Hello,

We sell suitcases and travel accessories, and we want our own small combination padlock for suitcase zips. Travellers lose keys, so the owner uses a three-figure code. They must be able to change it without tools, with a push of no more than 10 N, and not by accident.

Airport inspectors must be able to open it without the code, using their master key, while it hangs on the zip. Afterwards it must show red, and the signal must be high enough to feel: at least 1.5 mm. Only the owner, using the code, may clear it. The full key profile comes with our licence. Until then, work to a plain blade 1.0 mm thick and 3.0 mm wide, reaching 10 mm in, with cuts that leave 2.0 or 3.0 mm of its width.

The smallest zip pulls have 3.5 mm holes. Two bulky pulls need a clear opening at least 11 mm wide between the legs and 15 mm high at the middle. Shut, the lock may measure up to 36 mm wide, 16 mm deep and 70 mm high, and weigh up to 40 g, or it swings and knocks the case. Locked, it must hold a 150 N pull at the middle of the shackle. It will get rained on, and nobody will service it. It should look at home on black grained luggage.

We expect to sell 300,000 a year and can pay €1.60 each, assembled, at the factory gate. The maker is a small-hardware factory. Apart from thin strip, its presses can form only soft steel, and assembly is by hand with simple fixtures.

Could you send us a design we can take to samples?

Kind regards,
Purchasing, travel accessories

**Design reasoning**

**What the zip, the owner and the inspector ask**

The pull sits at the middle of the bow, so it bends the leg that holds it as well as stretching it. The brief asks for 150 N; I size the shackle for 200 N, because luggage is jerked. I also allow for 1 N·m of twist on whatever holds the free end, as from pocket pliers.

**Two ways in, one shackle**

1. **The code holds the long leg and the key holds the short one.** The key could instead withdraw the stop behind the code mechanism, but that stop carries the full pull and lies across the body from the key. I put the short leg's tip in a socket with a side gap. Locked, the gap faces the long leg and its walls stop the tip swinging out. A quarter turn of the key faces the gap to the rear. The code is not disturbed, and the keyhole underneath stays reachable on the zip.

2. **The long leg is the dials' axle.** Dials on their own axle would fit the 36 mm width (13.6 dial + 3.2 leg bore + 9.8 key shell = 26.6 mm before walls). They would need that axle and a bar linking them to the shackle, which the price does not favour. With the leg as axle, the 16 mm between leg centres is fully used: 6.8 dial radius + 3.4 detent spring + 1.0 frame spine + 4.8 to the key axis.

3. **The shackle is 3 mm wire.** It passes a 3.5 mm hole. At 200 N the moment at the collar is 200 × 8 = 1,600 N·mm. At the upper lug's dents about 1,415 remains, on a section modulus of about 2.2 mm³. With 30 MPa of tension that makes about 675 MPa. A plain 2.5 mm wire would reach about 1,080 MPa. I choose 42CrMo4 at 36 to 39 HRC, which yields near 1,000 MPa. The press needs soft wire, so the lugs are pinched first and the shackle is hardened afterwards.

**Locking and changing the code**

4. **Three lugs pass three sleeves.** Each dial turns a sleeve with an internal ledge that has one gap. With a digit wrong, a lug meets its ledge after 0.4 mm. The pull then goes up the sleeves into a steel plate and the frame. With the code right, the leg lifts 4.9 mm. The lugs need 3.6 mm to clear the ledges (0.4 + 1.2 + 2.0) and the tip needs 2.6 mm to leave the socket.

5. **The code changes at one angle only.** The plate has a second notch at 90 degrees. There the lugs can press the sleeves down 1.7 mm, which takes their 1.3 mm fins out of the dials and into grooves in the frame. The clutch spring gives about 1.94 N/mm × 2.85 mm = 5.5 N. The fins are unevenly spaced, so they enter the frame's grooves only when the dial is on its number. Shutting the lock with a dial off its number therefore cannot reset the code.

**The inspector's side**

6. **Three stamped wafers secure the plug.** Turned pins would need drilled bores and more small pieces. Without a key each wafer stands 0.7 mm out of the plug into a groove of its shell. The two cuts differ by 1.0 mm, so no straight blade sets all three. The socket's square stem runs down into the plug, so a twist passes through metal alone.

7. **The red indicator latches up.** A cam on the stem lifts it 3.0 mm, 0.4 mm more than the catch needs, and the catch snaps under its tooth. It stays up when the key returns. An upper lug on the long leg reaches the catch's eye only when the code has let the leg lift. One turn of the lifted shackle then drops the indicator.

**A metal core in a soft-looking body**

8. **Two zinc frame halves meet on the middle plane.** A one-piece casting would need deep bores and slides. Split, every seat is an open half bore or slot, and hand assembly can lay both columns in from the front.

9. **The covers are ABS.** They hold about 2.5 cm³. Zinc would weigh about 16 g there, against under 3 g for ABS, and would break the 40 g limit. They carry no locking load and take a leather grain from the mould.

**Making 300,000 a year**

- Frame halves, dials, sleeves, plug, shell and socket: die-cast zinc, with draft and without undercuts where possible. The plug alone needs slides, for its keyway and square hole. Visible castings are chromed.
- Covers: moulded ABS with a 1.2 mm wall, thinner beside the dials.
- Cam and catch: moulded acetal. Indicator: moulded red PA6.
- Wafers and badge: blanked brass. Retaining plate: blanked DC01, zinc plated.
- Detent spring: formed from 0.2 mm stainless strip, inner bend radius 0.8 mm.
- Coil springs: stainless wire with closed ends.
- Shackle: cut, bent and pinched soft, then sent out for hardening and chrome.
- Bought: one ISO 7089 M3 washer.

**Assembly**

1. Load springs and wafers into the plug; hold them flush with a loading key and slide on the shell.
2. Put the indicator spring and indicator on the socket, press on the cam and add the cylinder. Lay this column in the rear frame.
3. Thread the catch, plate, three sleeves with dials, washer and clutch spring on the long leg.
4. Set the tip in the socket and swing this column in, closing the clutch spring slightly with a fingertip. Add the catch spring.
5. Fit the front frame and head the rear frame's two posts over it.
6. Push in the detent spring from the rear.
7. Fit both covers, weld their five posts by ultrasound and bond the badge.

**Check against the brief**

- Size: met, 32 × 13.6 × 60.5 mm against 36 × 16 × 70 mm, with the depth taken over the dials.
- Opening: met, 13 mm between the legs (11 asked) and 19 mm high at the middle (15 asked), or 16.4 mm above the level of the socket's top.
- 3.5 mm pulls: met with 3 mm wire.
- Mass: estimated at 35 g; to be weighed.
- 150 N pull: to be tested. The shackle sees about 505 MPa. Soft, it would yield at about 130 N, so each lot's hardness is checked before assembly. With a dial one digit off, the lug bears on only about 0.85 mm² of zinc ledge, so the test must include that case.
- Code change: no tools, and one angle only: met. Push: 5.5 N from the spring, leaving 4.5 N for friction; to be tested.
- Red signal: height met, at least 1.7 mm above the body against 1.5 mm; cleared only after opening by code, unless forced past the catch.
- Master key: the keyway narrows to about 3.01 mm, too tight in a casting for the 3.0 mm blade, and must be widened. Counted from the keyhole's collar, the 10 mm reach ends 0.4 mm short of the last wafer, so I must ask where it starts. The blade and the licensed profile are to be tested.
- Rain: stainless springs and plated steel, but no seals; to be tested. Soaked PA6 swells by about 2%, most of the indicator's 0.1 mm play, so it needs more play or another plastic.
- Life without service: not shown; needs cycle tests.
- Look: met, black grained covers.
- Price: not costed; quotes must be set against the €1.60. The slide-free frame, stamped wafers and shared axle serve it.

These weak spots stay open:

- The frame may take a slight set at 50 N sideways on the tip, and give way near 100 N; it must be thickened there.
- Forcing the shackle shut with a dial off its number may mark the frame from about 70 N at two of the nine wrong digits; the fins need a broader landing.
- The catch bites only 0.45 mm on the indicator; it needs a deeper bite.
- Two rivets hold the frame; their load is to be worked out.
- The wafers need a loading key, and pass the shell only within about 0.1 mm of flush; the tolerances must be added up.

The marking of the digits is still to be specified.

design.py (build123d, millimetres) builds the pieces and their assembly, and ends with product, the parts list, where each made piece names the folder of its shop programs. Its other words: bodies: what moves as one, the first standing still; joins: how the copies of a body hold; joints: a tree, each at 0 in the pose drawn; after: joints that move first; holds_by: the pair that keeps a setting, or hand, or load; flexible: thin and springy; stops: copies that meet at the end of a range; followers: pushed along until they touch; springs: their two ends; order: each copy with the way it comes from, and how far; show: about six seconds of the product at work; stands: false if it is held, hung or bolted down; set: formed after fitting; pushed: stays until it is moved on; bends: pressed aside as the other moves; carries: the load of its use; yearly: how many are made in a year; spec: the ratings, loads, sizes and flows of such a product; turn: leaves its place by turning.

FILE: design.py
"""Three-dial travel padlock with a key override and an inspection indicator."""
from functools import cache
from math import cos, radians, sin, sqrt, tan
from random import Random

from build123d import *


PLAY = 0.1  # a side, where cast and moulded pieces run
SPARE = 0.3  # room beyond the end of a stroke, a fin or a tang
DRAFT, CORE_DRAFT = 1, 0.5
SMALL_R = 0.3  # corners of punches and cores
LEAD = 0.4  # lead-ins for assembly

# Body
BODY_W, BODY_H = 32, 38.5
SIDE_BOW, END_BOW, CORNER_R = 1.1, 1.4, 5
RIM_SLOPE, RIM_EDGE, COVER_INSET = 3, 0.4, 0.6
BAND, FACE = 2.2, 6.4  # from the middle plane to a cover's edge and to its face
RIM, COVER_WALL = 1, 1.2
WINDOW_X, WINDOW_W, WINDOW_H = 8, 9.4, 3.6
BADGE_AT, BADGE_W, BADGE_H, BADGE_FLAT = (-4.8, 29.4), 9.8, 5.9, 3.2
BADGE_T, RECESS = 0.4, 0.15
FIELD_AT, FIELD_W, FIELD_H = (-4.4, 14.3), 4.8, 13.6
GRAIN_X, GRAIN_Z, GRAIN_INSET, CREASE_W, CREASE_DEPTH = 1.1, 1.8, 1.5, 0.45, 0.08
SOCKET_COLLAR_R, LEG_COLLAR_R, KEY_COLLAR_R = 5, 3.8, 4.5
KEY_COLLAR_Z, KEY_COLLAR_TOP, KEY_COLLAR_EDGE = 0.2, 3.6, 1.5

# Shackle; its 3 mm wire and 13 x 19 opening pass the loops of zipper sliders
ROD, SPAN, HEIGHT, LEG_X = 3, 16, 60.5, 7.5
TIP_X = LEG_X - SPAN
BOW_Z = HEIGHT - (ROD + SPAN) / 2
LEG_Z, TIP_Z, ROD_CHAMFER = 1.3, 38.5, 0.4  # ends of the legs
LUG_W, LUG_H, UPPER_LUG_H, LUG_R, LUG_GAP = 1.2, 2, 1.4, 2.5, 0.4
DENT_X, DENT_H = 0.75, 3.6
LIFT, SET_ANGLE = 4.9, 90
PUSH = LUG_H - SPARE  # the top lug stays in the plate's notch while a code is set

# Dials
DIAL_D, DIAL_W, DIAL_EDGE, DIGITS = 13.6, 3.3, 0.2, 10
PITCH, MIDDLE_Z = 6.5, 16
DIAL_Z = [MIDDLE_Z + k * PITCH for k in (-1, 0, 1)]
GROOVE_W, GROOVE_DEPTH = 1.5, 0.45
STEP = 360 / DIGITS
HOLLOW_R, HOLLOW_Z, DIAL_ROOM_R = 5.6, 2.2, DIAL_D / 2 + 4 * PLAY

# Clutch
CODE = [2 * STEP, -3 * STEP, 4 * STEP]  # turn of each dial from locked to open
SLEEVE_R, SLEEVE_BORE_R, LEDGE, GAP_W = 3.6, 2.75, 1.2, 1.8
MOUTH_LEAD, MOUTH_LEAD_H = 0.45, 0.7
FIN_W, FIN_H, FIN_R, FIN_TOP_LEAD, FIN_FOOT_LEAD = 1.2, 1.3, 4.6, 0.35, 0.25
# Unevenly spaced, the fins enter the cradle's grooves one way round only; otherwise they land on both frame halves, or next to a bar
FIN_ANGLES = [k * STEP for k in (-4.5, -0.5, 0.5)]
NOTCH_R, GROOVE_Y = FIN_R + SPARE, FIN_R * sin(radians(STEP / 2)) + FIN_W / 2 + 2 * PLAY
SLEEVE_Z = [z - DIAL_W / 2 for z in DIAL_Z]
LUG_Z = [z + PITCH - LEDGE - LUG_GAP - LUG_H for z in SLEEVE_Z]
SET_LIFT = LUG_GAP + LEDGE + LUG_H - PUSH
PLATE_W, PLATE_T, PLATE_CORNER, PLATE_Z = 8.6, 1, 2.4, SLEEVE_Z[-1] + PITCH
UPPER_LUG_Z = PLATE_Z + PLATE_T + 2 * PLAY
WASHER_D, WASHER_T = 7, 0.5  # ISO 7089 M3
WASHER_Z, SPRING_SEAT_Z = SLEEVE_Z[0] - WASHER_T, 2.5
CRADLE_X, CRADLE_Y, CRADLE_BORE_R, CRADLE_T, BAR_Y = 5.9, 4.7, 3.75, PUSH + WASHER_T, 1.4

# Detent spring
STRIP, STRIP_BEND_R, ARM_W, ARM_X, ARM_ROOT_Y = 0.2, 0.8, 3.2, 0.3, 3.4
NOSE_X, NOSE_ANGLE, NOSE_TAIL = 1.8, 45, 1.2
PILOT_Y, PILOT_D, HEEL_Y, COMB_Y = -1.2, 1.5, -2.8, BAR_Y + PLAY
DETENT_Y, DETENT_H = FACE - COVER_WALL - 2 * PLAY, 2 * PITCH + ARM_W

# Key cylinder
PLUG_R, PLUG_PLAY, PLUG_NOSE_R, PLUG_STUB_R, PLUG_FACE_Z = 3.2, 0.05, 2.7, 2.2, 1.5
THROW, OVERLIFT = 0.7, 1.1  # a wafer stands so far off centre without a key, and the other way with an uncut one
SHELL_R, SHELL_W, SHELL_RIB, SHELL_X, SHELL_Z, SHELL_H = 4.1, 9.8, 2 * BAND, (THROW - OVERLIFT) / 2, 4.6, 8.8
STUB_Z, STUB_H, HEAD_H = SHELL_Z + SHELL_H, 1.7, 4
HEAD_Z = STUB_Z + STUB_H
STOP_W, STOP_H, STOP_R, KEY_TURN = 2, 1.5, 4.55, 90
KEYWAY_W, KEYWAY_H, KEYWAY_BACK, KEYWAY_DEPTH = 1.4, 3.2, 1.2, 10.8
WAFER_MIDDLE_Z, WAFER_PITCH = 8.6, 2.4
WAFER_Z = [WAFER_MIDDLE_Z + k * WAFER_PITCH for k in (-1, 0, 1)]
WAFER_T, WAFER_W, WAFER_R = 0.8, 2.8, PLUG_R
WAFER_CUTS = {"deep": 0.9, "shallow": 1.9}  # from the plug's axis to the edge that the key lifts
TAB_X, TAB_Y = 1.8, 2.2
POCKET_D, POCKET_X, POCKET_Y = 1.2, -1.3, 1.95
SQUARE, SQUARE_DEPTH = 3.2, 3.4  # of the socket's stem, in the plug's head

# Socket and indicator
SOCKET_R, SOCKET_TOP, SOCKET_GAP, SOCKET_EDGE = 2.8, 41.1, 3.5, 0.5
SOCKET_FLOOR, GAP_FLARE = TIP_Z - 0.5, 5
INDICATOR_R, LOBE_TOP, LOBE_SLOPE, LOBE_EDGE = 3.9, 40, 3, 0.3
LOBE_GAPS = {-1: (-1.5, 1.5), 1: (-1.7, 2.2)}  # front and rear; the rear one lets the shackle's tip swing out
NECK_R, NECK_Z, NECK_H, SHOULDER_H, STEM_R = 2, 35.3, 1.5, 1, 2
CUP_Z, CUP_FLOOR, STROKE, OVERTRAVEL = 28.2, 1, 2.6, 0.4
HEADROOM = OVERTRAVEL + SPARE
FOOT_X, FOOT_R, FOOT_H = 3, 0.8, STROKE + HEADROOM
TOOTH_X, TOOTH_W, TOOTH_H, TOOTH_Z = 4.55, 2.4, 2.4, 33.2

# Cam
CAM_R, CAM_GRIP, RAMP_TURN = 4, 0.08, 80
CAM_Z, CAM_TOP = HEAD_Z + HEAD_H + 2 * PLAY, CUP_Z - FOOT_H + OVERTRAVEL
SOCKET_Z = HEAD_Z + HEAD_H - SQUARE_DEPTH

# Catch
CATCH_T, CATCH_W, CATCH_BAR, CATCH_BITE, CATCH_SEAT_X = 1.2, 2.4, 1, 0.45, 13.8
CATCH_Z, STOP_Z = TOOTH_Z - CATCH_T, UPPER_LUG_Z + UPPER_LUG_H + LIFT
EYE_R, EYE_FACE, EYE_H = SLEEVE_BORE_R, (ROD + PLAY) / 2, STOP_Z - 2 * PLAY - CATCH_Z
CATCH_TRAVEL = LUG_R - EYE_FACE + SPARE
EYE_BACK = EYE_R + CATCH_TRAVEL
CATCH_TAIL_X, CATCH_AXIS_Z = LEG_X + EYE_FACE + CATCH_BAR, CATCH_Z + EYE_H / 2

# Coil springs: wire, outside diameter, active coils, free length, fitted length
CLUTCH_SPRING = (0.45, 4.4, 3, 6, WASHER_Z - SPRING_SEAT_Z)
WAFER_SPRING = (0.1, 1, 8, 3.7, TAB_X - POCKET_X)
INDICATOR_SPRING = (0.4, 5.2, 4, 9.8, NECK_Z - SHOULDER_H - CUP_Z - CUP_FLOOR)
CATCH_SPRING = (0.2, 2.2, 5, 5.2, CATCH_SEAT_X - CATCH_TAIL_X)

# Inside of the frame
SPINE_T, TIE_T, LEDGE_T, THRUST_T, TONGUE_Y = 1, 1.3, 1, 2.4, 1.2
SPINE_X, TIE_X = TIP_X + SHELL_X + SHELL_W / 2 + PLAY, LEG_X - EYE_BACK - CATCH_BAR
THRUST_Z, BOSS_R, SEAT_W, SEAT_R, WEB_Y = PLATE_Z + PLATE_T, 2, 7, 2.6, 1
PLUG_BRIDGE_R, LEG_BRIDGE_R = 3.4, 4.2
RIVETS = [(2.3, 3.6), (-1, 35)]
RIVET_D, RIVET_HOLE_D, RIVET_HEAD_D, RIVET_HEAD_H = 1.8, 2, 2.7, 0.7
RIBS = [  # x from, x to, z from, z to, and a depth if less than the rim's
    (SPINE_X, SPINE_X + SPINE_T, 0, BODY_H),  # spine
    *[(SPINE_X + PLAY, BODY_W / 2, z - PITCH + DIAL_W, z, BAR_Y) for z in SLEEVE_Z],  # bar under each dial, which carries its cradle
    (SPINE_X + PLAY, BODY_W / 2, DIAL_Z[-1] + DIAL_W / 2, PLATE_Z - LEDGE_T + PLAY, WEB_Y),  # bar over the top dial
    (-BODY_W / 2, SPINE_X + PLAY, 0, HEAD_Z - PLAY),  # round the plug shell
    (LEG_X - SEAT_W / 2, LEG_X + SEAT_W / 2, 0, WASHER_Z - PUSH + SPARE),  # seat of the clutch spring
    (TIE_X - TIE_T, BODY_W / 2, THRUST_Z, THRUST_Z + THRUST_T),  # thrust rib
    (LEG_X - PLATE_W / 2 - LEDGE_T, LEG_X + PLATE_W / 2 + LEDGE_T, PLATE_Z - LEDGE_T, THRUST_Z + LEDGE_T),  # slot of the plate
    (TIE_X - TIE_T, TIE_X, THRUST_Z, BODY_H),  # tie from the thrust rib to the top
    (SPINE_X + SPINE_T / 2, TIE_X - TIE_T / 2, CATCH_AXIS_Z, BODY_H, BAR_Y),  # round the upper rivet
    (TIP_X, SPINE_X + PLAY, NECK_Z + PLAY, BODY_H),  # from the socket's collar to the spine
    (TIE_X - TIE_T, BODY_W / 2, STOP_Z, BODY_H, WEB_Y),  # over the catch's eye
    (CATCH_TAIL_X + CATCH_TRAVEL, BODY_W / 2, THRUST_Z, BODY_H, CATCH_SPRING[1] / 2 + 2 * LEAD),  # seat of the catch spring
]
# Half rings round the two columns: x, radius, z from, z to
TOP_COLLARS = [(TIP_X, SOCKET_COLLAR_R, NECK_Z + PLAY, BODY_H), (LEG_X, LEG_COLLAR_R, STOP_Z, BODY_H)]
KEY_COLLAR = (TIP_X, KEY_COLLAR_R, KEY_COLLAR_Z, KEY_COLLAR_TOP)
BRIDGES = [(TIP_X, PLUG_BRIDGE_R, STUB_Z + PLAY, HEAD_Z - PLAY), (LEG_X, LEG_BRIDGE_R, THRUST_Z, THRUST_Z + THRUST_T)]

# Posts of the front cover, welded by ultrasound into bosses of the rear cover
MIDDLE_POSTS = [(-0.9, MIDDLE_Z + k * 11) for k in (-1, 1)]
POSTS = [*MIDDLE_POSTS, (-13.3, 17.2), (12.9, 30), (11.9, 3.8)]
POST_D, POST_END, WELD_BOSS_R, WELD_TIGHT = 2, 3.6, 1.8, 0.3

UP = (Align.CENTER, Align.CENTER, Align.MIN)


def rod(r, z0, z1, x=0):
    return Solid.make_cylinder(r, z1 - z0, Plane((x, 0, z0)))


def block(x0, x1, y0, y1, z0, z1):
    return Solid.make_box(x1 - x0, y1 - y0, z1 - z0, Plane((x0, y0, z0)))


def lean(height, angle=CORE_DRAFT):
    return height * tan(radians(angle))


@cache
def outline(inset=0):
    """The body from the front: four bowed sides and round corners."""
    x, low, high = BODY_W / 2 - SIDE_BOW, END_BOW, BODY_H - END_BOW
    with BuildSketch() as sketch:
        with BuildLine():
            SagittaArc((-x, low), (-x, high), SIDE_BOW)
            SagittaArc((-x, high), (x, high), END_BOW)
            SagittaArc((x, high), (x, low), SIDE_BOW)
            SagittaArc((x, low), (-x, low), END_BOW)
        make_face()
        fillet(sketch.vertices(), CORNER_R)
        if inset:
            offset(amount=-inset)
    return sketch.sketch


def badge_outline(grow=0):
    w, h, flat = BADGE_W / 2, BADGE_H / 2, BADGE_FLAT / 2
    with BuildSketch() as sketch:
        Polygon((w, 0), (flat, h), (-flat, h), (-w, 0), (-flat, -h), (flat, -h))
        fillet(sketch.vertices(), SMALL_R)
        if grow:
            offset(amount=grow)
    return sketch.sketch


def rib(x0, x1, z0, z1, depth=BAND):
    with BuildPart() as part:
        with BuildSketch(Plane.XZ):
            with Locations((x0, z0)):
                Rectangle(x1 - x0, z1 - z0, align=Align.MIN)
        extrude(amount=depth, taper=DRAFT)
    return part.part


@cache
def frame_blank():
    """The front half of the frame before its seats are sunk: rim, ribs, bosses and collars."""
    with BuildPart() as band:
        with BuildSketch(Plane.XZ):
            add(outline())
        extrude(amount=BAND, taper=RIM_SLOPE)
        fillet(band.faces().sort_by(Axis.Y)[0].edges(), RIM_EDGE)
    with BuildPart() as collars:
        add([rod(r, z0, z1, x) & rib(-BODY_W, BODY_W, z0, z1, FACE) for x, r, z0, z1 in TOP_COLLARS + BRIDGES])
        with BuildSketch(Plane.XZ):
            add(outline(2 * PLAY))
        extrude(amount=FACE, taper=DRAFT, mode=Mode.INTERSECT)
    with BuildPart() as key_collar:
        add(rod(KEY_COLLAR_R, KEY_COLLAR_Z, KEY_COLLAR_TOP, TIP_X))
        fillet(key_collar.edges().sort_by(Axis.Z)[0], KEY_COLLAR_EDGE)
        add(rib(-BODY_W, 0, KEY_COLLAR_Z, KEY_COLLAR_TOP, FACE), mode=Mode.INTERSECT)
    with BuildPart() as part:
        add(block(-BODY_W, BODY_W, -BAND, 0, -1, BODY_H + 1))
        with BuildSketch(Plane.XZ.offset(BAND)):
            add(outline(RIM))
        extrude(amount=-BAND, taper=2 * DRAFT, mode=Mode.SUBTRACT)
        add([rib(*sizes) for sizes in RIBS])
        with BuildSketch(Plane.XZ):
            with Locations(*MIDDLE_POSTS, *RIVETS):
                Circle(BOSS_R)
        extrude(amount=BAND)
        add(band.part, mode=Mode.INTERSECT)
        add([collars.part, key_collar.part])
        # A cradle under each dial guides its sleeve, and stops the fins unless the dial is on its number
        with BuildSketch(*[Plane.XY.offset(z) for z in SLEEVE_Z]):
            with Locations((LEG_X, 0)):
                Ellipse(CRADLE_X, CRADLE_Y)
            split(bisect_by=Plane.XZ)
        extrude(amount=-CRADLE_T)
    return part.part


def slot(x0, x1, z0, z1):
    """A slot through both frame halves, with draft and a lead-in at their mating face."""
    with BuildPart() as part:
        with BuildSketch(Plane.YZ.offset(x0)):
            low, high = z0 - lean(CRADLE_Y), z1 + lean(CRADLE_Y)
            Polygon((0, low - LEAD), (LEAD, low), (CRADLE_Y + LEAD, z0), (CRADLE_Y + LEAD, z1), (LEAD, high), (0, high + LEAD), align=None)
            mirror(about=Plane.YZ)
        extrude(amount=x1 - x0)
    return part.part


@cache
def frame_seats():
    # The room for the mechanism, half of it in each frame half
    top = BODY_H + 1
    tongues = [block(TIP_X + x0 + PLAY, TIP_X + x1 - PLAY, *sorted((side * TONGUE_Y, side * FACE)), NECK_Z + PLAY, top) for side, (x0, x1) in LOBE_GAPS.items()]
    lobes = rod(INDICATOR_R + PLAY, CUP_Z, top, TIP_X) - tongues
    beside = block(SPINE_X + SPINE_T, LEG_X, -FACE, FACE, 0, top) + rod(DIAL_ROOM_R, 0, top, LEG_X)
    grooves = block(0, LEG_X, -GROOVE_Y, 0, 0, top) + block(LEG_X, BODY_W, -GROOVE_Y, GROOVE_Y, 0, top)
    spring = Plane((CATCH_TAIL_X, 0, CATCH_AXIS_Z), z_dir=(1, 0, 0))
    return [
        rod(ROD / 2 + PLAY, LEG_Z, top, LEG_X),  # long leg, borne at the top and at its end
        rod(EYE_R, PLATE_Z, CATCH_Z, LEG_X),  # lugs
        block(LEG_X - PLATE_W / 2 - PLAY, LEG_X + PLATE_W / 2 + PLAY, -FACE, FACE, PLATE_Z - PLAY, THRUST_Z + PLAY / 2),  # retaining plate
        rod(CRADLE_BORE_R, WASHER_Z - PUSH, PLATE_Z, LEG_X),  # sleeves and washer
        *[slot(SPINE_X, BODY_W / 2, z - PLAY, z + DIAL_W + PLAY) & beside for z in SLEEVE_Z],  # dials and detent arms
        *[rod(NOTCH_R, z - CRADLE_T, z + PLAY, LEG_X) & grooves for z in SLEEVE_Z],  # they hold the fins while a code is set
        slot(0, BODY_W / 2, SPRING_SEAT_Z, WASHER_Z) & rod(SEAT_R, 0, top, LEG_X),  # clutch spring
        block(TIP_X + INDICATOR_R, LEG_X - EYE_R, -CATCH_W / 2 - PLAY, CATCH_W / 2 + PLAY, CATCH_Z - PLAY, TOOTH_Z + PLAY),  # catch
        block(TIP_X + SOCKET_R, SPINE_X, -TOOTH_W / 2 - 2 * PLAY, TOOTH_W / 2 + 2 * PLAY, TOOTH_Z, TOOTH_Z + TOOTH_H + HEADROOM + PLAY),  # tooth
        Solid.make_cylinder(CATCH_SPRING[1] / 2 + PLAY, CATCH_SPRING[4], spring),
        *lobes.solids(),
        rod(NECK_R + PLAY, NECK_Z, top, TIP_X),
        rod(SOCKET_R + PLAY, NECK_Z + NECK_H - PLAY, top, TIP_X),
        rod(PLUG_NOSE_R + PLAY, -1, SHELL_Z, TIP_X),
        block(SPINE_X - SHELL_W - 2 * PLAY, SPINE_X, -FACE, FACE, SHELL_Z - PLAY, STUB_Z + PLAY),  # plug shell
        rod(PLUG_STUB_R + PLAY, STUB_Z, HEAD_Z, TIP_X),
    ]


def make_front_frame():
    with BuildPart() as part:
        add(frame_blank())
        add(frame_seats(), mode=Mode.SUBTRACT)
        with BuildSketch(Plane.XZ):
            with Locations(*POSTS):
                Circle(POST_D / 2 + PLAY / 2)
            with Locations(*RIVETS):
                Circle(RIVET_HOLE_D / 2)
        extrude(amount=BAND, mode=Mode.SUBTRACT)
    return part.part


def make_rear_frame(headed=True):
    # Its two posts are headed over the front frame
    with BuildPart() as part:
        add(frame_blank().mirror(Plane.XZ))
        add(frame_seats(), mode=Mode.SUBTRACT)
        with BuildSketch(Plane.XZ):
            with Locations(*POSTS):
                Circle(POST_D / 2 + PLAY / 2)
        extrude(amount=-BAND, mode=Mode.SUBTRACT)
        with BuildSketch(Plane.XZ):
            with Locations(*RIVETS):
                Circle(RIVET_D / 2)
        extrude(amount=BAND if headed else BAND + RIVET_HEAD_H * (RIVET_HEAD_D / RIVET_D) ** 2)
        if headed:
            with BuildSketch(Plane.XZ.offset(BAND)):
                with Locations(*RIVETS):
                    Circle(RIVET_HEAD_D / 2)
            extrude(amount=RIVET_HEAD_H)
    return part.part


@cache
def pillow(wall=0):
    """The front cover's outside or, with a wall, its hollow."""
    depth = FACE - BAND - wall
    with BuildPart() as part:
        with BuildSketch(Plane.XZ.offset(BAND - 1)):
            add(outline(COVER_INSET + wall))
        extrude(amount=depth + 1)
        fillet(part.faces().sort_by(Axis.Y)[0].edges(), depth + 0.1)
        split(bisect_by=Plane.XZ.offset(BAND))
    return part.part


def cover_room():
    """The front cover's hollow, with room for the frame's collars and for the dials."""
    collars = [rod(r + PLAY, z0 - PLAY, z1 + PLAY, x) for x, r, z0, z1 in [*TOP_COLLARS, KEY_COLLAR]]
    dials = [rod(DIAL_ROOM_R, z - WINDOW_H / 2, z + WINDOW_H / 2, LEG_X) for z in DIAL_Z]
    return [pillow(COVER_WALL), *collars, *dials]


@cache
def grain():
    """Leather grain: a broken net of fine creases, etched into the mould."""
    with BuildSketch(Plane.XZ) as grained:
        add(outline(GRAIN_INSET))
        with Locations(*[(WINDOW_X, z) for z in DIAL_Z]):
            Rectangle(WINDOW_W + CREASE_W, WINDOW_H + CREASE_W, mode=Mode.SUBTRACT)
        with Locations((TIP_X, 0), (TIP_X, BODY_H)):
            Ellipse(SOCKET_COLLAR_R, BAND + CREASE_W, mode=Mode.SUBTRACT)
    area, scatter, creases = grained.sketch.face(), Random(1).uniform, []
    knots = {(i, j): Vector(GRAIN_X * (i + scatter(-0.4, 0.4)), 0, GRAIN_Z * (j + (i + j) % 2 / 3 + scatter(-0.25, 0.25)))
             for i in range(-13, 14) for j in range(22)}
    for (i, j), a in knots.items():
        for b in (knots.get((i + 1, j)), knots.get((i, j + 1)) if (i + j) % 2 else None):
            if b is not None and scatter(0, 1) < 0.8 and all(area.is_inside(p) for p in (a, b)):
                spot, normal = pillow().find_intersection_points(Axis((a + b) / 2 - Vector(0, BODY_W, 0), (0, 1, 0)))[0]
                place = Plane(spot, x_dir=normal.cross(b - a), z_dir=normal)
                half = 0.55 * (b - a).length
                mouth = Wire.make_polygon([(CREASE_W / 2, 0, 0.02), (0, half, 0.02), (-CREASE_W / 2, 0, 0.02), (0, -half, 0.02)])
                creases.append(place * Solid.make_loft([mouth, Vertex(0, 0, -CREASE_DEPTH)]))
    return creases


@cache
def cover_shell():
    """What both covers share."""
    with BuildPart() as part:
        add(pillow())
        add(cover_room(), mode=Mode.SUBTRACT)
        with BuildSketch(Plane.XZ):
            with Locations(*[(WINDOW_X, z) for z in DIAL_Z]):
                Rectangle(WINDOW_W, WINDOW_H)
        extrude(amount=FACE, mode=Mode.SUBTRACT)
    return part.part


def posts():
    with BuildPart() as part:
        with BuildSketch(Plane.XZ.offset(FACE)):
            with Locations(*POSTS):
                Circle(POST_D / 2)
        extrude(amount=-FACE - POST_END, taper=CORE_DRAFT)
        add(block(-BODY_W, BODY_W, -BODY_W, -POST_END, 0, BODY_H) - pillow(COVER_WALL / 2), mode=Mode.SUBTRACT)
    return part.part


def make_front_cover():
    with BuildPart() as part:
        add([cover_shell(), posts()])
        with BuildSketch(Plane.XZ.offset(FACE)):
            with Locations(BADGE_AT):
                add(badge_outline(PLAY))
        extrude(amount=-RECESS, mode=Mode.SUBTRACT)
        # Smooth field in the grain
        with BuildSketch(Plane.XZ.offset(FACE)):
            with Locations(FIELD_AT):
                SlotOverall(FIELD_H, FIELD_W, rotation=90)
        extrude(amount=-RECESS, taper=45, mode=Mode.SUBTRACT)
        add(grain(), mode=Mode.SUBTRACT)
    return part.part

def weld_holes():
    """Shear joints, drawn as moulded: behind its lead-in each hole is tight on its post, and melts until both covers sit on the frame."""
    post_d = POST_D - 2 * lean(FACE + BAND)
    with BuildPart() as part:
        for spots, d, floor in ((POSTS, post_d + PLAY, BAND + PLAY + LEAD), (POSTS, post_d - WELD_TIGHT, POST_END + LEAD), (MIDDLE_POSTS, post_d - WELD_TIGHT, FACE - COVER_WALL)):
            with BuildSketch(Plane.XZ.offset(BAND)):
                with Locations(*spots):
                    Circle(d / 2)
            extrude(amount=floor - BAND)
    return part.solids()


def make_rear_cover():
    # The front cover's mirror image, with bosses in place of posts and recesses
    with BuildPart() as bosses:
        with BuildSketch(Plane.XZ.offset(BAND + PLAY)):
            with Locations(*POSTS):
                Circle(WELD_BOSS_R)
        extrude(amount=FACE - BAND, taper=-CORE_DRAFT)
        add(pillow(COVER_WALL / 2), mode=Mode.INTERSECT)
    with BuildPart() as part:
        add([cover_shell(), bosses.part])
        add(weld_holes(), mode=Mode.SUBTRACT)
        add(grain(), mode=Mode.SUBTRACT)
    return part.part.mirror(Plane.XZ)


def make_badge():
    """A plain plate; its emblem is paint."""
    with BuildPart() as part:
        with BuildSketch():
            add(badge_outline())
        extrude(amount=BADGE_T)
    return part.part


def make_shackle(lugs=True):
    """The long leg is the z axis."""
    with BuildPart() as part:
        with BuildLine(Plane.XZ):
            Line((0, LEG_Z), (0, BOW_Z))
            RadiusArc((0, BOW_Z), (-SPAN, BOW_Z), -SPAN / 2)
            Line((-SPAN, BOW_Z), (-SPAN, TIP_Z))
        with BuildSketch(Plane.XY.offset(LEG_Z)):
            Circle(ROD / 2)
        sweep()
        chamfer(part.faces().filter_by(GeomType.PLANE).edges(), ROD_CHAMFER)
        # Three locking lugs and the upper lug, each pinched up between two dents before assembly
        for z, height in [*[(z, LUG_H) for z in LUG_Z], (UPPER_LUG_Z, UPPER_LUG_H)] if lugs else []:
            with BuildSketch(Plane.XY.offset(z)):
                Circle(LUG_R)
                Rectangle(LUG_R, LUG_W, align=(Align.MAX, Align.CENTER), mode=Mode.INTERSECT)
            extrude(amount=height)
            with Locations(*[(-DENT_X, side * (LUG_W + ROD) / 2, z + height / 2) for side in (-1, 1)]):
                Box(ROD, ROD, DENT_H, align=(Align.MAX, Align.CENTER, Align.CENTER), mode=Mode.SUBTRACT)
    return part.part


def make_dial():
    # The grooves part the digits and take the detent. Inside, a blind notch behind every digit sits on the sleeve's fins
    bore, rim = SLEEVE_R + PLAY, DIAL_D / 2
    with BuildPart() as part:
        with BuildSketch(Plane.XZ) as section:
            Polygon((bore + lean(HOLLOW_Z), 0), (rim, 0), (rim - lean(DIAL_W), DIAL_W), (HOLLOW_R, DIAL_W), (HOLLOW_R - SMALL_R, HOLLOW_Z), (bore, HOLLOW_Z), align=None)
            chamfer(section.vertices().sort_by(Axis.X)[-2:], DIAL_EDGE)
        revolve(axis=Axis.Z)
        with BuildSketch():
            with PolarLocations(rim, DIGITS):
                Polygon((-GROOVE_DEPTH, 0), (GROOVE_DEPTH, -GROOVE_W), (GROOVE_DEPTH, GROOVE_W), align=None)
        extrude(amount=DIAL_W, taper=-CORE_DRAFT, mode=Mode.SUBTRACT)
        with BuildSketch():
            with PolarLocations(0, DIGITS, start_angle=FIN_ANGLES[0]):
                Rectangle(NOTCH_R, FIN_W + 2 * PLAY, align=(Align.MIN, Align.CENTER))
        extrude(amount=FIN_H + 2 * PLAY, mode=Mode.SUBTRACT)
    return part.part


def make_clutch_sleeve():
    # A cup, mouth down, whose ledge has one gap. Mouth and fins have lead-ins for the cradle, the fins also for the dial
    under, hole = PITCH - LEDGE, ROD / 2 + PLAY
    with BuildPart() as fin:
        with Locations((FIN_R, 0)):
            Box(FIN_R - SLEEVE_R + MOUTH_LEAD + PLAY, FIN_W, FIN_H, align=(Align.MAX, Align.CENTER, Align.MIN))
        chamfer(fin.edges().group_by(Axis.Z)[-1].filter_by(Axis.X), FIN_TOP_LEAD)
        chamfer(fin.edges().group_by(Axis.Z)[0].sort_by(Axis.X)[1:], FIN_FOOT_LEAD)
    with BuildPart() as part:
        with BuildSketch(Plane.XZ):
            Polygon((SLEEVE_BORE_R + lean(under, DRAFT), 0), (SLEEVE_R - MOUTH_LEAD, 0), (SLEEVE_R, MOUTH_LEAD_H), (SLEEVE_R - lean(PITCH - MOUTH_LEAD_H, DRAFT), PITCH),
                    (hole, PITCH), (hole, under), (SLEEVE_BORE_R, under), align=None)
        revolve(axis=Axis.Z)
        with BuildSketch(Plane.XY.offset(under)):
            Circle(SLEEVE_BORE_R)
            Rectangle(SLEEVE_R, GAP_W, align=(Align.MAX, Align.CENTER), mode=Mode.INTERSECT)
        extrude(amount=LEDGE, mode=Mode.SUBTRACT)
        with Locations(*[Rot(Z=angle) for angle in FIN_ANGLES]):
            add(fin.part)
    return part.part


def make_retaining_plate():
    # One notch passes the top locking lug when shut, the other at the setting angle
    with BuildPart() as part:
        with BuildSketch():
            RectangleRounded(PLATE_W, PLATE_W, PLATE_CORNER)
            Circle(ROD / 2 + PLAY, mode=Mode.SUBTRACT)
            with PolarLocations(0, 2, start_angle=180, angular_range=SET_ANGLE, endpoint=True):
                RectangleRounded(EYE_R, GAP_W, SMALL_R, align=(Align.MIN, Align.CENTER), mode=Mode.SUBTRACT)
        extrude(amount=PLATE_T)
    return part.part


def detent_path():
    """Corners of the strip's middle line: back, return, arm, nose and tail."""
    back, y = SPINE_X + SPINE_T + STRIP / 2, DETENT_Y - STRIP / 2
    a = radians(NOSE_ANGLE)
    return [(back, HEEL_Y), (back, y), (ARM_X, y), (ARM_X, (NOSE_X - ARM_X) / tan(a)), (NOSE_X, 0), (NOSE_X - NOSE_TAIL * sin(a), -NOSE_TAIL * cos(a))]


def make_detent_spring():
    # A comb of three hairpins that straddles the frame's bars; each nose is drawn 0.55 into its dial's groove, which is its preload
    with BuildPart() as part:
        with BuildSketch(*[Plane.XY.offset(z - MIDDLE_Z) for z in DIAL_Z]):
            with BuildLine():
                FilletPolyline(*detent_path(), radius=STRIP_BEND_R + STRIP / 2)
            trace(line_width=STRIP)
        extrude(amount=ARM_W / 2, both=True)
        with BuildSketch(Plane.YZ.offset(SPINE_X + SPINE_T)):
            with Locations((COMB_Y, 0)):
                Rectangle(ARM_ROOT_Y - COMB_Y, DETENT_H, align=(Align.MIN, Align.CENTER))
        extrude(amount=STRIP)
        with BuildSketch(Plane.YZ.offset(SPINE_X + SPINE_T)):
            with Locations((PILOT_Y, 0)):
                Circle(PILOT_D / 2)
        extrude(amount=STRIP, mode=Mode.SUBTRACT)
    return part.part


def keyway():
    with BuildPart() as part:
        with BuildSketch(Plane.XY.offset(PLUG_FACE_Z)):
            with Locations((KEYWAY_BACK, 0)):
                RectangleRounded(KEYWAY_H, KEYWAY_W, SMALL_R, align=(Align.MAX, Align.CENTER))
        extrude(amount=KEYWAY_DEPTH, taper=CORE_DRAFT)
    return part.part


def wafer_slots(side):
    """The slots widen both ways from the floor of the spring pockets. On the +x side each takes in its pocket, by a way for the wafer's tab."""
    floor = Plane.YZ.offset(POCKET_X)
    with BuildPart() as part:
        with BuildSketch(floor):
            Rectangle(WAFER_W + 2 * PLAY, WAFER_T + 2 * PLAY)
            if side > 0:
                with Locations((POCKET_Y, 0)):
                    Circle(POCKET_D / 2)
                    Rectangle(POCKET_Y, WAFER_T + 2 * PLAY, align=(Align.MAX, Align.CENTER))
        extrude(amount=side * 2 * PLUG_R)
        draft(part.faces().filter_by(Plane.YZ, reverse=True), floor, -side * DRAFT)
    return [Pos(Z=z) * part.part for z in WAFER_Z]


def square(z0, z1, grow=0):
    """The square of the socket's stem, or with grow a hole for it."""
    with BuildPart() as part:
        with BuildSketch(Plane.XY.offset(z0)):
            Circle(STEM_R + grow / 2)
            Rectangle(SQUARE + grow, SQUARE + grow, rotation=45, mode=Mode.INTERSECT)
        extrude(amount=z1 - z0)
    return part.part


def square_hole():
    with BuildPart() as part:
        extrude(square(SOCKET_Z - SPARE, SOCKET_Z, PLAY).faces().sort_by(Axis.Z)[0], -SQUARE_DEPTH - SPARE, taper=-CORE_DRAFT)
    return part.part


def make_key_plug():
    # Nose, wafer barrel with the stop lug, stub, and a head that takes the socket's square
    with BuildPart() as part:
        add([rod(PLUG_NOSE_R, PLUG_FACE_Z, SHELL_Z), rod(PLUG_R, SHELL_Z, STUB_Z), rod(PLUG_STUB_R, STUB_Z, HEAD_Z), rod(PLUG_R, HEAD_Z, HEAD_Z + HEAD_H)])
        with BuildSketch(Plane.XY.offset(STUB_Z)):
            Circle(STOP_R)
            Rectangle(STOP_W, STOP_R, align=(Align.CENTER, Align.MIN), mode=Mode.INTERSECT)
        extrude(amount=-STOP_H)
        # The shoulders and the lug have draft both ways from the parting
        split(bisect_by=Plane.YZ)
        draft(part.faces().filter_by(Plane.XY).sort_by(Axis.Z)[1:-1], Plane.YZ, DRAFT)
        mirror(about=Plane.YZ)
        add([keyway(), *wafer_slots(-1), *wafer_slots(1), square_hole()], mode=Mode.SUBTRACT)
    return part.part


def make_plug_shell():
    # Two grooves take the wafers, and the ribs over them key it in the frame; a notch stops the plug's lug both ways
    with BuildPart() as part:
        with BuildSketch():
            Circle(SHELL_R)
            with Locations((SHELL_X, 0)):
                RectangleRounded(SHELL_W, SHELL_RIB, SMALL_R)
        extrude(amount=SHELL_H)
        draft(part.faces().filter_by(Plane.XY, reverse=True), Plane.XY, CORE_DRAFT)
        with BuildSketch():
            Circle(PLUG_R + PLUG_PLAY)
            with Locations((SHELL_X, 0)):
                Rectangle(2 * WAFER_R + THROW + OVERLIFT, WAFER_W + 2 * PLAY)
        extrude(amount=SHELL_H, mode=Mode.SUBTRACT)
        draft(part.faces(Select.LAST).filter_by(Plane.XY, reverse=True), Plane.XY.offset(SHELL_H), -CORE_DRAFT)
        add(block(-SHELL_W, STOP_W / 2, -STOP_W / 2, SHELL_W, SHELL_H - STOP_H - SPARE, SHELL_H), mode=Mode.SUBTRACT)
    return part.part


def make_wafer(cut):
    # Centred, as the right key holds it; the tab stands on the spring
    with BuildPart() as part:
        with BuildSketch():
            with Locations((TAB_X - THROW, 0)):
                Rectangle(WAFER_R, TAB_Y, align=Align.MIN)
            with Locations((-THROW, 0)):
                Circle(PLUG_R, mode=Mode.INTERSECT)
            Rectangle(2 * WAFER_R, WAFER_W)
            Circle(WAFER_R, mode=Mode.INTERSECT)
            with Locations((-cut, 0)):
                RectangleRounded(cut + KEYWAY_BACK + OVERLIFT, KEYWAY_W, SMALL_R, align=(Align.MIN, Align.CENTER), mode=Mode.SUBTRACT)
        extrude(amount=WAFER_T)
    return part.part


def ramp():
    """What is taken from one half of the cam."""
    reach = FOOT_X * sin(radians(RAMP_TURN / 2))
    slope = (STROKE + OVERTRAVEL) / (2 * reach)
    middle = CUP_Z - FOOT_H + FOOT_R - STROKE + slope * reach - FOOT_R * sqrt(1 + slope**2)
    with BuildPart() as part:
        with Locations((0, 0, CAM_Z)):
            Box(2 * CAM_R, 3 * CAM_R, 2 * CAM_R, align=(Align.MIN, Align.CENTER, Align.MIN))
        draft(part.faces().sort_by(Axis.X)[0], Plane.XY.offset(middle), -DRAFT)
        split(bisect_by=Plane((0, 0, middle), z_dir=(0, slope, 1)))
    return part.part


def make_cam():
    # Pressed on the socket's square, where it keeps the indicator and its spring; two ramps lift the indicator's feet onto its flat top
    with BuildPart() as part:
        with BuildSketch(Plane.XY.offset(CAM_Z)):
            Circle(CAM_R)
        extrude(amount=CAM_TOP - CAM_Z, taper=CORE_DRAFT)
        with PolarLocations(0, 2, start_angle=-RAMP_TURN / 2):
            add(ramp(), mode=Mode.SUBTRACT)
        add(square(CAM_Z, CAM_TOP, -CAM_GRIP), mode=Mode.SUBTRACT)
    return part.part


def socket_gap():
    throat, mouth = SOCKET_GAP / 2, SOCKET_GAP / 2 + lean(SOCKET_R, GAP_FLARE)
    with BuildPart() as part:
        with BuildSketch(Plane.XY.offset(SOCKET_FLOOR)):
            Circle(throat)
            Polygon((0, -throat), (SOCKET_R, -mouth), (SOCKET_R, mouth), (0, throat), align=None)
        extrude(amount=SOCKET_TOP - SOCKET_FLOOR)
    return part.part


def make_socket():
    # Its gap faces the long leg; the key turns it to the rear. Its stem runs down into the plug, so that the wafers hold it through metal alone
    with BuildPart() as part:
        add(rod(SOCKET_R, NECK_Z - SHOULDER_H, SOCKET_TOP))
        fillet(part.edges().sort_by(Axis.Z)[-1], SOCKET_EDGE)
        add(rod(SOCKET_R, NECK_Z, NECK_Z + NECK_H) - rod(NECK_R, NECK_Z, NECK_Z + NECK_H), mode=Mode.SUBTRACT)
        add([rod(STEM_R, CAM_TOP, NECK_Z - SHOULDER_H), square(SOCKET_Z, CAM_TOP)])
        add(socket_gap(), mode=Mode.SUBTRACT)
    return part.part


def make_indicator():
    # Two lobes on a cup, with two feet for the cam and a tooth for the catch
    floor, bore, top = CUP_Z + CUP_FLOOR, SOCKET_R + PLAY, LOBE_TOP + 1
    rim, ease = NECK_Z + PLAY - HEADROOM, lean(top - NECK_Z)
    with BuildPart() as part:
        with BuildSketch(Plane.XZ):
            Polygon((STEM_R + PLAY, CUP_Z), (INDICATOR_R - lean(TOOTH_Z - CUP_Z), CUP_Z), (INDICATOR_R, TOOTH_Z), (INDICATOR_R - lean(top - TOOTH_Z), top),
                    (bore + lean(top - floor), top), (bore, floor), (STEM_R + PLAY, floor), align=None)
        revolve(axis=Axis.Z)
        # The lobes slope with the body's top, and sink into it when reset
        split(bisect_by=Plane.XY.offset(LOBE_TOP).rotated((0, -LOBE_SLOPE, 0)), keep=Keep.BOTTOM)
        fillet(part.faces().sort_by(Axis.Z)[-1].outer_wire().edges(), LOBE_EDGE)
        for side, (x0, x1) in LOBE_GAPS.items():
            z0, z1 = (LOBE_TOP - LOBE_EDGE + lean(x, LOBE_SLOPE) for x in (x0, x1))
            with BuildSketch(Plane.XZ):
                Polygon((x0, rim), (x1, rim), (x1 + ease, z1), (x1 + ease + top - z1, top), (x0 - ease - top + z0, top), (x0 - ease, z0), align=None)
            extrude(amount=-side * INDICATOR_R, mode=Mode.SUBTRACT)
        add(block(bore + PLAY, TOOTH_X, -TOOTH_W / 2, TOOTH_W / 2, TOOTH_Z, TOOTH_Z + TOOTH_H))
        with Locations(*[(side * FOOT_X, 0, CUP_Z - FOOT_H + FOOT_R) for side in (-1, 1)]):
            Sphere(FOOT_R)
            Cylinder(FOOT_R, FOOT_H - FOOT_R, align=UP)
    return part.part


def make_catch():
    # A bolt with an eye round the long leg, which is the z axis
    nose, tail, back = TOOTH_X - CATCH_BITE - SPAN, CATCH_TAIL_X - LEG_X, -EYE_BACK - CATCH_BAR
    with BuildPart() as part:
        with BuildSketch():
            with Locations((tail, 0)):
                RectangleRounded(tail - back, 2 * (EYE_R + CATCH_BAR), 2 * SMALL_R, align=(Align.MAX, Align.CENTER))
            with Locations((EYE_FACE, 0)):
                RectangleRounded(EYE_FACE + EYE_BACK, 2 * EYE_R, SMALL_R, align=(Align.MAX, Align.CENTER), mode=Mode.SUBTRACT)
        extrude(amount=EYE_H)
        with BuildSketch():
            with Locations((nose, 0)):
                Rectangle(back - nose, CATCH_W, align=(Align.MIN, Align.CENTER))
        extrude(amount=CATCH_T)
    return part.part


def make_spring(wire, outside, coils, free, fitted):
    with BuildPart() as part:
        Cylinder(outside / 2, fitted, align=UP)
        Cylinder(outside / 2 - wire, fitted, align=UP, mode=Mode.SUBTRACT)
    return part.part


def make_washer():
    with BuildPart() as part:
        Cylinder(WASHER_D / 2, WASHER_T, align=UP)
        Cylinder(ROD / 2 + PLAY, WASHER_T, align=UP, mode=Mode.SUBTRACT)
    return part.part


if __name__ == "__main__":
    dial, sleeve, wafer_spring = make_dial(), make_clutch_sleeve(), make_spring(*WAFER_SPRING)
    deep_wafer, shallow_wafer = make_wafer(WAFER_CUTS["deep"]), make_wafer(WAFER_CUTS["shallow"])
    wafer_places = [Location((TIP_X + THROW, 0, z - WAFER_T / 2)) for z in WAFER_Z]
    assembly = Compound(children=[
        Location() * make_rear_frame(),  # Rear frame-1
        Location() * make_front_frame(),  # Front frame-1
        Location() * make_front_cover(),  # Front cover-1
        Location() * make_rear_cover(),  # Rear cover-1
        Location((BADGE_AT[0], RECESS - FACE, BADGE_AT[1]), (90, 0, 0)) * make_badge(),  # Badge-1
        Location((LEG_X, 0, 0)) * make_shackle(),  # Shackle-1
        *[Location((LEG_X, 0, z)) * dial for z in SLEEVE_Z],  # Dial
        *[Location((LEG_X, 0, z), (0, 0, -turn)) * sleeve for z, turn in zip(SLEEVE_Z, CODE)],  # Clutch sleeve
        Location((LEG_X, 0, PLATE_Z)) * make_retaining_plate(),  # Retaining plate-1
        Location((LEG_X, 0, WASHER_Z)) * make_washer(),  # Spacer washer-1
        Location((LEG_X, 0, SPRING_SEAT_Z)) * make_spring(*CLUTCH_SPRING),  # Clutch spring-1
        Location((0, 0, MIDDLE_Z)) * make_detent_spring(),  # Detent spring-1
        Location((TIP_X, 0, 0)) * make_key_plug(),  # Key plug-1
        Location((TIP_X, 0, SHELL_Z)) * make_plug_shell(),  # Plug shell-1
        *[place * deep_wafer for place in wafer_places[::2]],  # Deep wafer
        wafer_places[1] * shallow_wafer,  # Shallow wafer-1
        *[Location((TIP_X + POCKET_X, POCKET_Y, z), (0, 90, 0)) * wafer_spring for z in WAFER_Z],  # Wafer spring
        Location((TIP_X, 0, 0)) * make_cam(),  # Cam-1
        Location((TIP_X, 0, 0)) * make_socket(),  # Socket-1
        Location((TIP_X, 0, 0)) * make_indicator(),  # Indicator-1
        Location((TIP_X, 0, CUP_Z + CUP_FLOOR)) * make_spring(*INDICATOR_SPRING),  # Indicator spring-1
        Location((LEG_X, 0, CATCH_Z)) * make_catch(),  # Catch-1
        Location((CATCH_TAIL_X, 0, CATCH_AXIS_Z), (0, 90, 0)) * make_spring(*CATCH_SPRING),  # Catch spring-1
    ])

X, Y, Z = [1, 0, 0], [0, 1, 0], [0, 0, 1]
LEFT, FRONT, DOWN = [-1, 0, 0], [0, -1, 0], [0, 0, -1]
LEG, TIP = [LEG_X, 0, MIDDLE_Z], [TIP_X, 0, MIDDLE_Z]
THREE = (1, 2, 3)
WAFERS = ["Deep wafer-1", "Shallow wafer-1", "Deep wafer-2"]
DIALLED = {f"dial{n}": CODE[n - 1] for n in THREE}
KEY_IN = {f"wafer{n}": THROW for n in THREE}

product = {
    "name": "Three-dial travel padlock",
    "yearly": 300000,

    "pieces": {
        "Rear frame": {"folder": "rear_frame", "material": "zinc", "finish": "chrome", "set": True},
        "Front frame": {"folder": "front_frame", "material": "zinc", "finish": "chrome"},
        "Front cover": {"folder": "front_cover", "material": "ABS", "finish": "#35343b plastic"},
        "Rear cover": {"folder": "rear_cover", "material": "ABS", "finish": "#35343b plastic"},
        "Badge": {"folder": "badge", "material": "brass C260", "finish": "#b02435 paint"},
        # Bent and pinched while soft; then hardened and tempered throughout to 36 to 39 HRC, and chromed
        "Shackle": {"folder": "shackle", "material": "alloy steel 42CrMo4", "finish": "chrome"},
        "Dial": {"folder": "dial", "material": "zinc", "finish": "chrome"},
        "Clutch sleeve": {"folder": "clutch_sleeve", "material": "zinc", "finish": "zinc"},
        "Retaining plate": {"folder": "retaining_plate", "material": "steel DC01", "finish": "zinc steel"},
        "Spacer washer": {"bought": "ISO7089 M3"},
        "Clutch spring": {"folder": "clutch_spring", "material": "stainless steel 304", "finish": "stainless steel"},
        "Detent spring": {"folder": "detent_spring", "material": "stainless spring steel 301", "finish": "stainless steel", "flexible": True},
        "Key plug": {"folder": "key_plug", "material": "zinc", "finish": "chrome"},
        "Plug shell": {"folder": "plug_shell", "material": "zinc", "finish": "zinc"},
        "Deep wafer": {"folder": "deep_wafer", "material": "brass C260", "finish": "brass"},
        "Shallow wafer": {"folder": "shallow_wafer", "material": "brass C260", "finish": "brass"},
        "Wafer spring": {"folder": "wafer_spring", "material": "stainless steel 304", "finish": "stainless steel"},
        "Cam": {"folder": "cam", "material": "acetal (POM)", "finish": "white plastic"},
        "Socket": {"folder": "socket", "material": "zinc", "finish": "chrome"},
        "Indicator": {"folder": "indicator", "material": "PA6", "finish": "#92263f plastic"},
        "Indicator spring": {"folder": "indicator_spring", "material": "stainless steel 304", "finish": "stainless steel"},
        "Catch": {"folder": "catch", "material": "acetal (POM)", "finish": "white plastic"},
        "Catch spring": {"folder": "catch_spring", "material": "stainless steel 304", "finish": "stainless steel"},
    },
    "bodies": {
        "frame": ["Rear frame-1"],
        "shackle": ["Shackle-1"],
        **{f"dial{n}": [f"Dial-{n}"] for n in THREE},
        "stack": ["Spacer washer-1"],
        **{f"sleeve{n}": [f"Clutch sleeve-{n}"] for n in THREE},
        # The socket's square has 3 degrees of play either way in the plug
        "plug": ["Key plug-1", "Cam-1", "Socket-1", *[f"Wafer spring-{n}" for n in THREE]],
        **{f"wafer{n}": [WAFERS[n - 1]] for n in THREE},
        "indicator": ["Indicator-1"],
        "catch": ["Catch-1"],
    },
    # The covers are welded by ultrasound, at a shear joint on each of the five posts
    "joins": [["Rear frame-1", "Front frame-1", "stake"], ["Front cover-1", "Rear cover-1", "weld"], ["Badge-1", "Front cover-1", "glue"], ["Cam-1", "Socket-1", "press"]],
    "joints": [
        *[{"name": f"dial{n}", "type": "hinge", "on": "frame", "moves": f"dial{n}", "at": [LEG_X, 0, DIAL_Z[n - 1]], "axis": Z, "holds_by": ["Detent spring-1", f"Dial-{n}"]} for n in THREE],
        # It turns without end either way; once the key has turned the socket it also swings out with no code and no lift
        {"name": "shackle", "type": "turn-slide", "on": "frame", "moves": "shackle", "at": LEG, "axis": Z, "range": {"slide": [0, LIFT], "turn": [0, 360]}, "after": {**DIALLED, "shackle.slide": LIFT}, "holds_by": "hand"},
        # No hand reaches the stack: the shackle's lugs push it down
        {"name": "clutch", "type": "slide", "on": "frame", "moves": "stack", "at": LEG, "axis": Z, "range": [-PUSH, 0], "after": {**DIALLED, "shackle.slide": LIFT, "shackle.turn": SET_ANGLE}},
        *[{"name": f"sleeve{n}", "type": "hinge", "on": "stack", "moves": f"sleeve{n}", "at": [LEG_X, 0, DIAL_Z[n - 1]], "axis": Z} for n in THREE],
        # The inspector's master key, which is not sold with the lock, moves the wafers and turns the plug
        {"name": "key", "type": "hinge", "on": "frame", "moves": "plug", "at": TIP, "axis": Z, "range": [0, KEY_TURN], "after": KEY_IN, "holds_by": ["Deep wafer-1", "Plug shell-1"]},
        *[{"name": f"wafer{n}", "type": "slide", "on": "plug", "moves": f"wafer{n}", "at": [TIP_X, 0, WAFER_Z[n - 1]], "axis": LEFT, "range": [0, THROW + OVERLIFT]} for n in THREE],
        {"name": "indicator", "type": "slide", "on": "frame", "moves": "indicator", "at": [TIP_X, 0, CUP_Z], "axis": Z, "range": [-STROKE, HEADROOM], "holds_by": ["Catch-1", "Indicator-1"]},
        {"name": "catch", "type": "slide", "on": "frame", "moves": "catch", "at": [LEG_X, 0, CATCH_AXIS_Z], "axis": X, "range": [0, CATCH_TRAVEL]},
    ],
    "followers": [
        # The dials turn their sleeves only while the fins are in mesh
        *[{"joint": f"sleeve{n}", "between": [f"Clutch sleeve-{n}", f"Dial-{n}"], "pushed": True} for n in THREE],
        # The upper lug draws the catch back; it then leans on the tooth until the cam lifts the indicator again
        {"joint": "catch", "between": ["Catch-1", "Shackle-1", "Indicator-1"], "toward": -1},
        {"joint": "indicator", "between": ["Indicator-1", "Cam-1", "Catch-1"], "toward": -1},
    ],
    "stops": [
        {"joint": "shackle.slide", "at": 0, "between": ["Shackle-1", "Rear frame-1"]},
        {"joint": "shackle.slide", "at": LIFT, "between": ["Shackle-1", "Rear frame-1"]},
        {"joint": "clutch", "at": -PUSH, "between": ["Spacer washer-1", "Rear frame-1"]},
        *[{"joint": "key", "at": end, "between": ["Key plug-1", "Plug shell-1"]} for end in (0, KEY_TURN)],
    ],
    "bends": [["Detent spring-1", f"Dial-{n}"] for n in THREE],
    "springs": [
        {"copy": "Clutch spring-1", "from": ["frame", [LEG_X, 0, SPRING_SEAT_Z]], "to": ["stack", [LEG_X, 0, WASHER_Z]]},
        *[{"copy": f"Wafer spring-{n}", "from": ["plug", [TIP_X + POCKET_X, POCKET_Y, z]], "to": [f"wafer{n}", [TIP_X + TAB_X, POCKET_Y, z]]} for n, z in zip(THREE, WAFER_Z)],
        {"copy": "Indicator spring-1", "from": ["indicator", [TIP_X, 0, CUP_Z + CUP_FLOOR]], "to": ["plug", [TIP_X, 0, NECK_Z - SHOULDER_H]]},
        {"copy": "Catch spring-1", "from": ["catch", [CATCH_TAIL_X, 0, CATCH_AXIS_Z]], "to": ["frame", [CATCH_SEAT_X, 0, CATCH_AXIS_Z]]},
    ],
    "order": [
        {"put": ["Rear frame-1"]},
        # A loading key holds the wafers flush while the shell goes on
        {"group": "cylinder", "steps": [
            {"put": ["Key plug-1"]},
            {"put": [f"Wafer spring-{n}" for n in THREE], "from": X, "travel": 8},
            {"put": WAFERS, "from": X, "travel": 10},
            {"put": ["Plug shell-1"], "from": DOWN, "travel": 16},
        ]},
        {"group": "key column", "steps": [
            {"put": ["Socket-1"]},
            {"put": ["Indicator spring-1"], "from": DOWN, "travel": 22},
            {"put": ["Indicator-1"], "from": DOWN, "travel": 28},
            {"put": ["Cam-1"], "from": DOWN, "travel": 12},
            {"put": ["@cylinder"], "from": DOWN, "travel": 6},
        ]},
        {"put": ["@key column"], "from": FRONT, "travel": 16},
        *[{"group": f"wheel {n}", "steps": [{"put": [f"Clutch sleeve-{n}"]}, {"put": [f"Dial-{n}"], "from": Z, "travel": 8}]} for n in THREE],
        {"group": "dial column", "steps": [
            {"put": ["Shackle-1"]},
            {"put": ["Catch-1"], "from": DOWN, "travel": 35},
            {"put": ["Retaining plate-1"], "from": DOWN, "travel": 30},
            *[{"put": [f"@wheel {n}"], "from": DOWN, "travel": 30, "turn": {"at": LEG, "axis": Z, "angle": CODE[n - 1]}} for n in (3, 2, 1)],
            {"put": ["Spacer washer-1"], "from": DOWN, "travel": 8},
            {"put": ["Clutch spring-1"], "from": DOWN, "travel": 8},
        ]},
        # The shackle's tip is set in the socket and the column swung in about it, a fingertip closing the clutch spring by a millimetre
        {"put": ["@dial column"], "turn": {"at": TIP, "axis": Z, "angle": -60}, "path": [[0, 0, LIFT], [0, -20, 0]]},
        {"put": ["Catch spring-1"], "from": FRONT, "travel": 8},
        {"put": ["Front frame-1"], "from": FRONT, "travel": 12},
        {"put": ["Detent spring-1"], "from": Y, "travel": 12},
        {"put": ["Rear cover-1"], "from": Y, "travel": 10},
        {"put": ["Front cover-1"], "from": FRONT, "travel": 12},
        {"put": ["Badge-1"], "from": FRONT, "travel": 4},
    ],
    "show": [
        # Open by code
        {"move": DIALLED, "seconds": 0.9},
        {"move": {"shackle.slide": LIFT}, "seconds": 0.3},
        {"move": {"shackle.turn": SET_ANGLE}, "seconds": 0.4},
        # Press, set a new digit, let go
        {"move": {"shackle.slide": SET_LIFT + PUSH}, "seconds": 0.1},
        {"move": {"shackle.slide": SET_LIFT, "clutch": -PUSH}, "seconds": 0.2},
        {"move": {"dial1": CODE[0] + STEP}, "seconds": 0.4},
        {"move": {"shackle.slide": SET_LIFT + PUSH, "clutch": 0}, "seconds": 0.2},
        {"move": {"shackle.slide": LIFT}, "seconds": 0.1},
        # A full turn resets the indicator; shut and scramble
        {"move": {"shackle.turn": 360}, "seconds": 1},
        {"move": {"shackle.slide": 0}, "seconds": 0.3},
        {"move": dict.fromkeys(DIALLED, 0), "seconds": 0.6},
        # Open by key, which raises the indicator, and lock again
        {"move": KEY_IN, "seconds": 0.1},
        {"move": {"key": KEY_TURN}, "seconds": 0.6},
        {"move": {"shackle.turn": 290}, "seconds": 0.5},
        {"move": {"shackle.turn": 360}, "seconds": 0.5},
        {"move": {"key": 0}, "seconds": 0.4},
        {"move": dict.fromkeys(KEY_IN, 0), "seconds": 0.1},
    ],
    "carries": [{"on": ["Shackle-1"], "newtons": 200, "way": Z}],
    "stands": False,
    "spec": {"size": [32, 14, 60], "grams": 32},
}
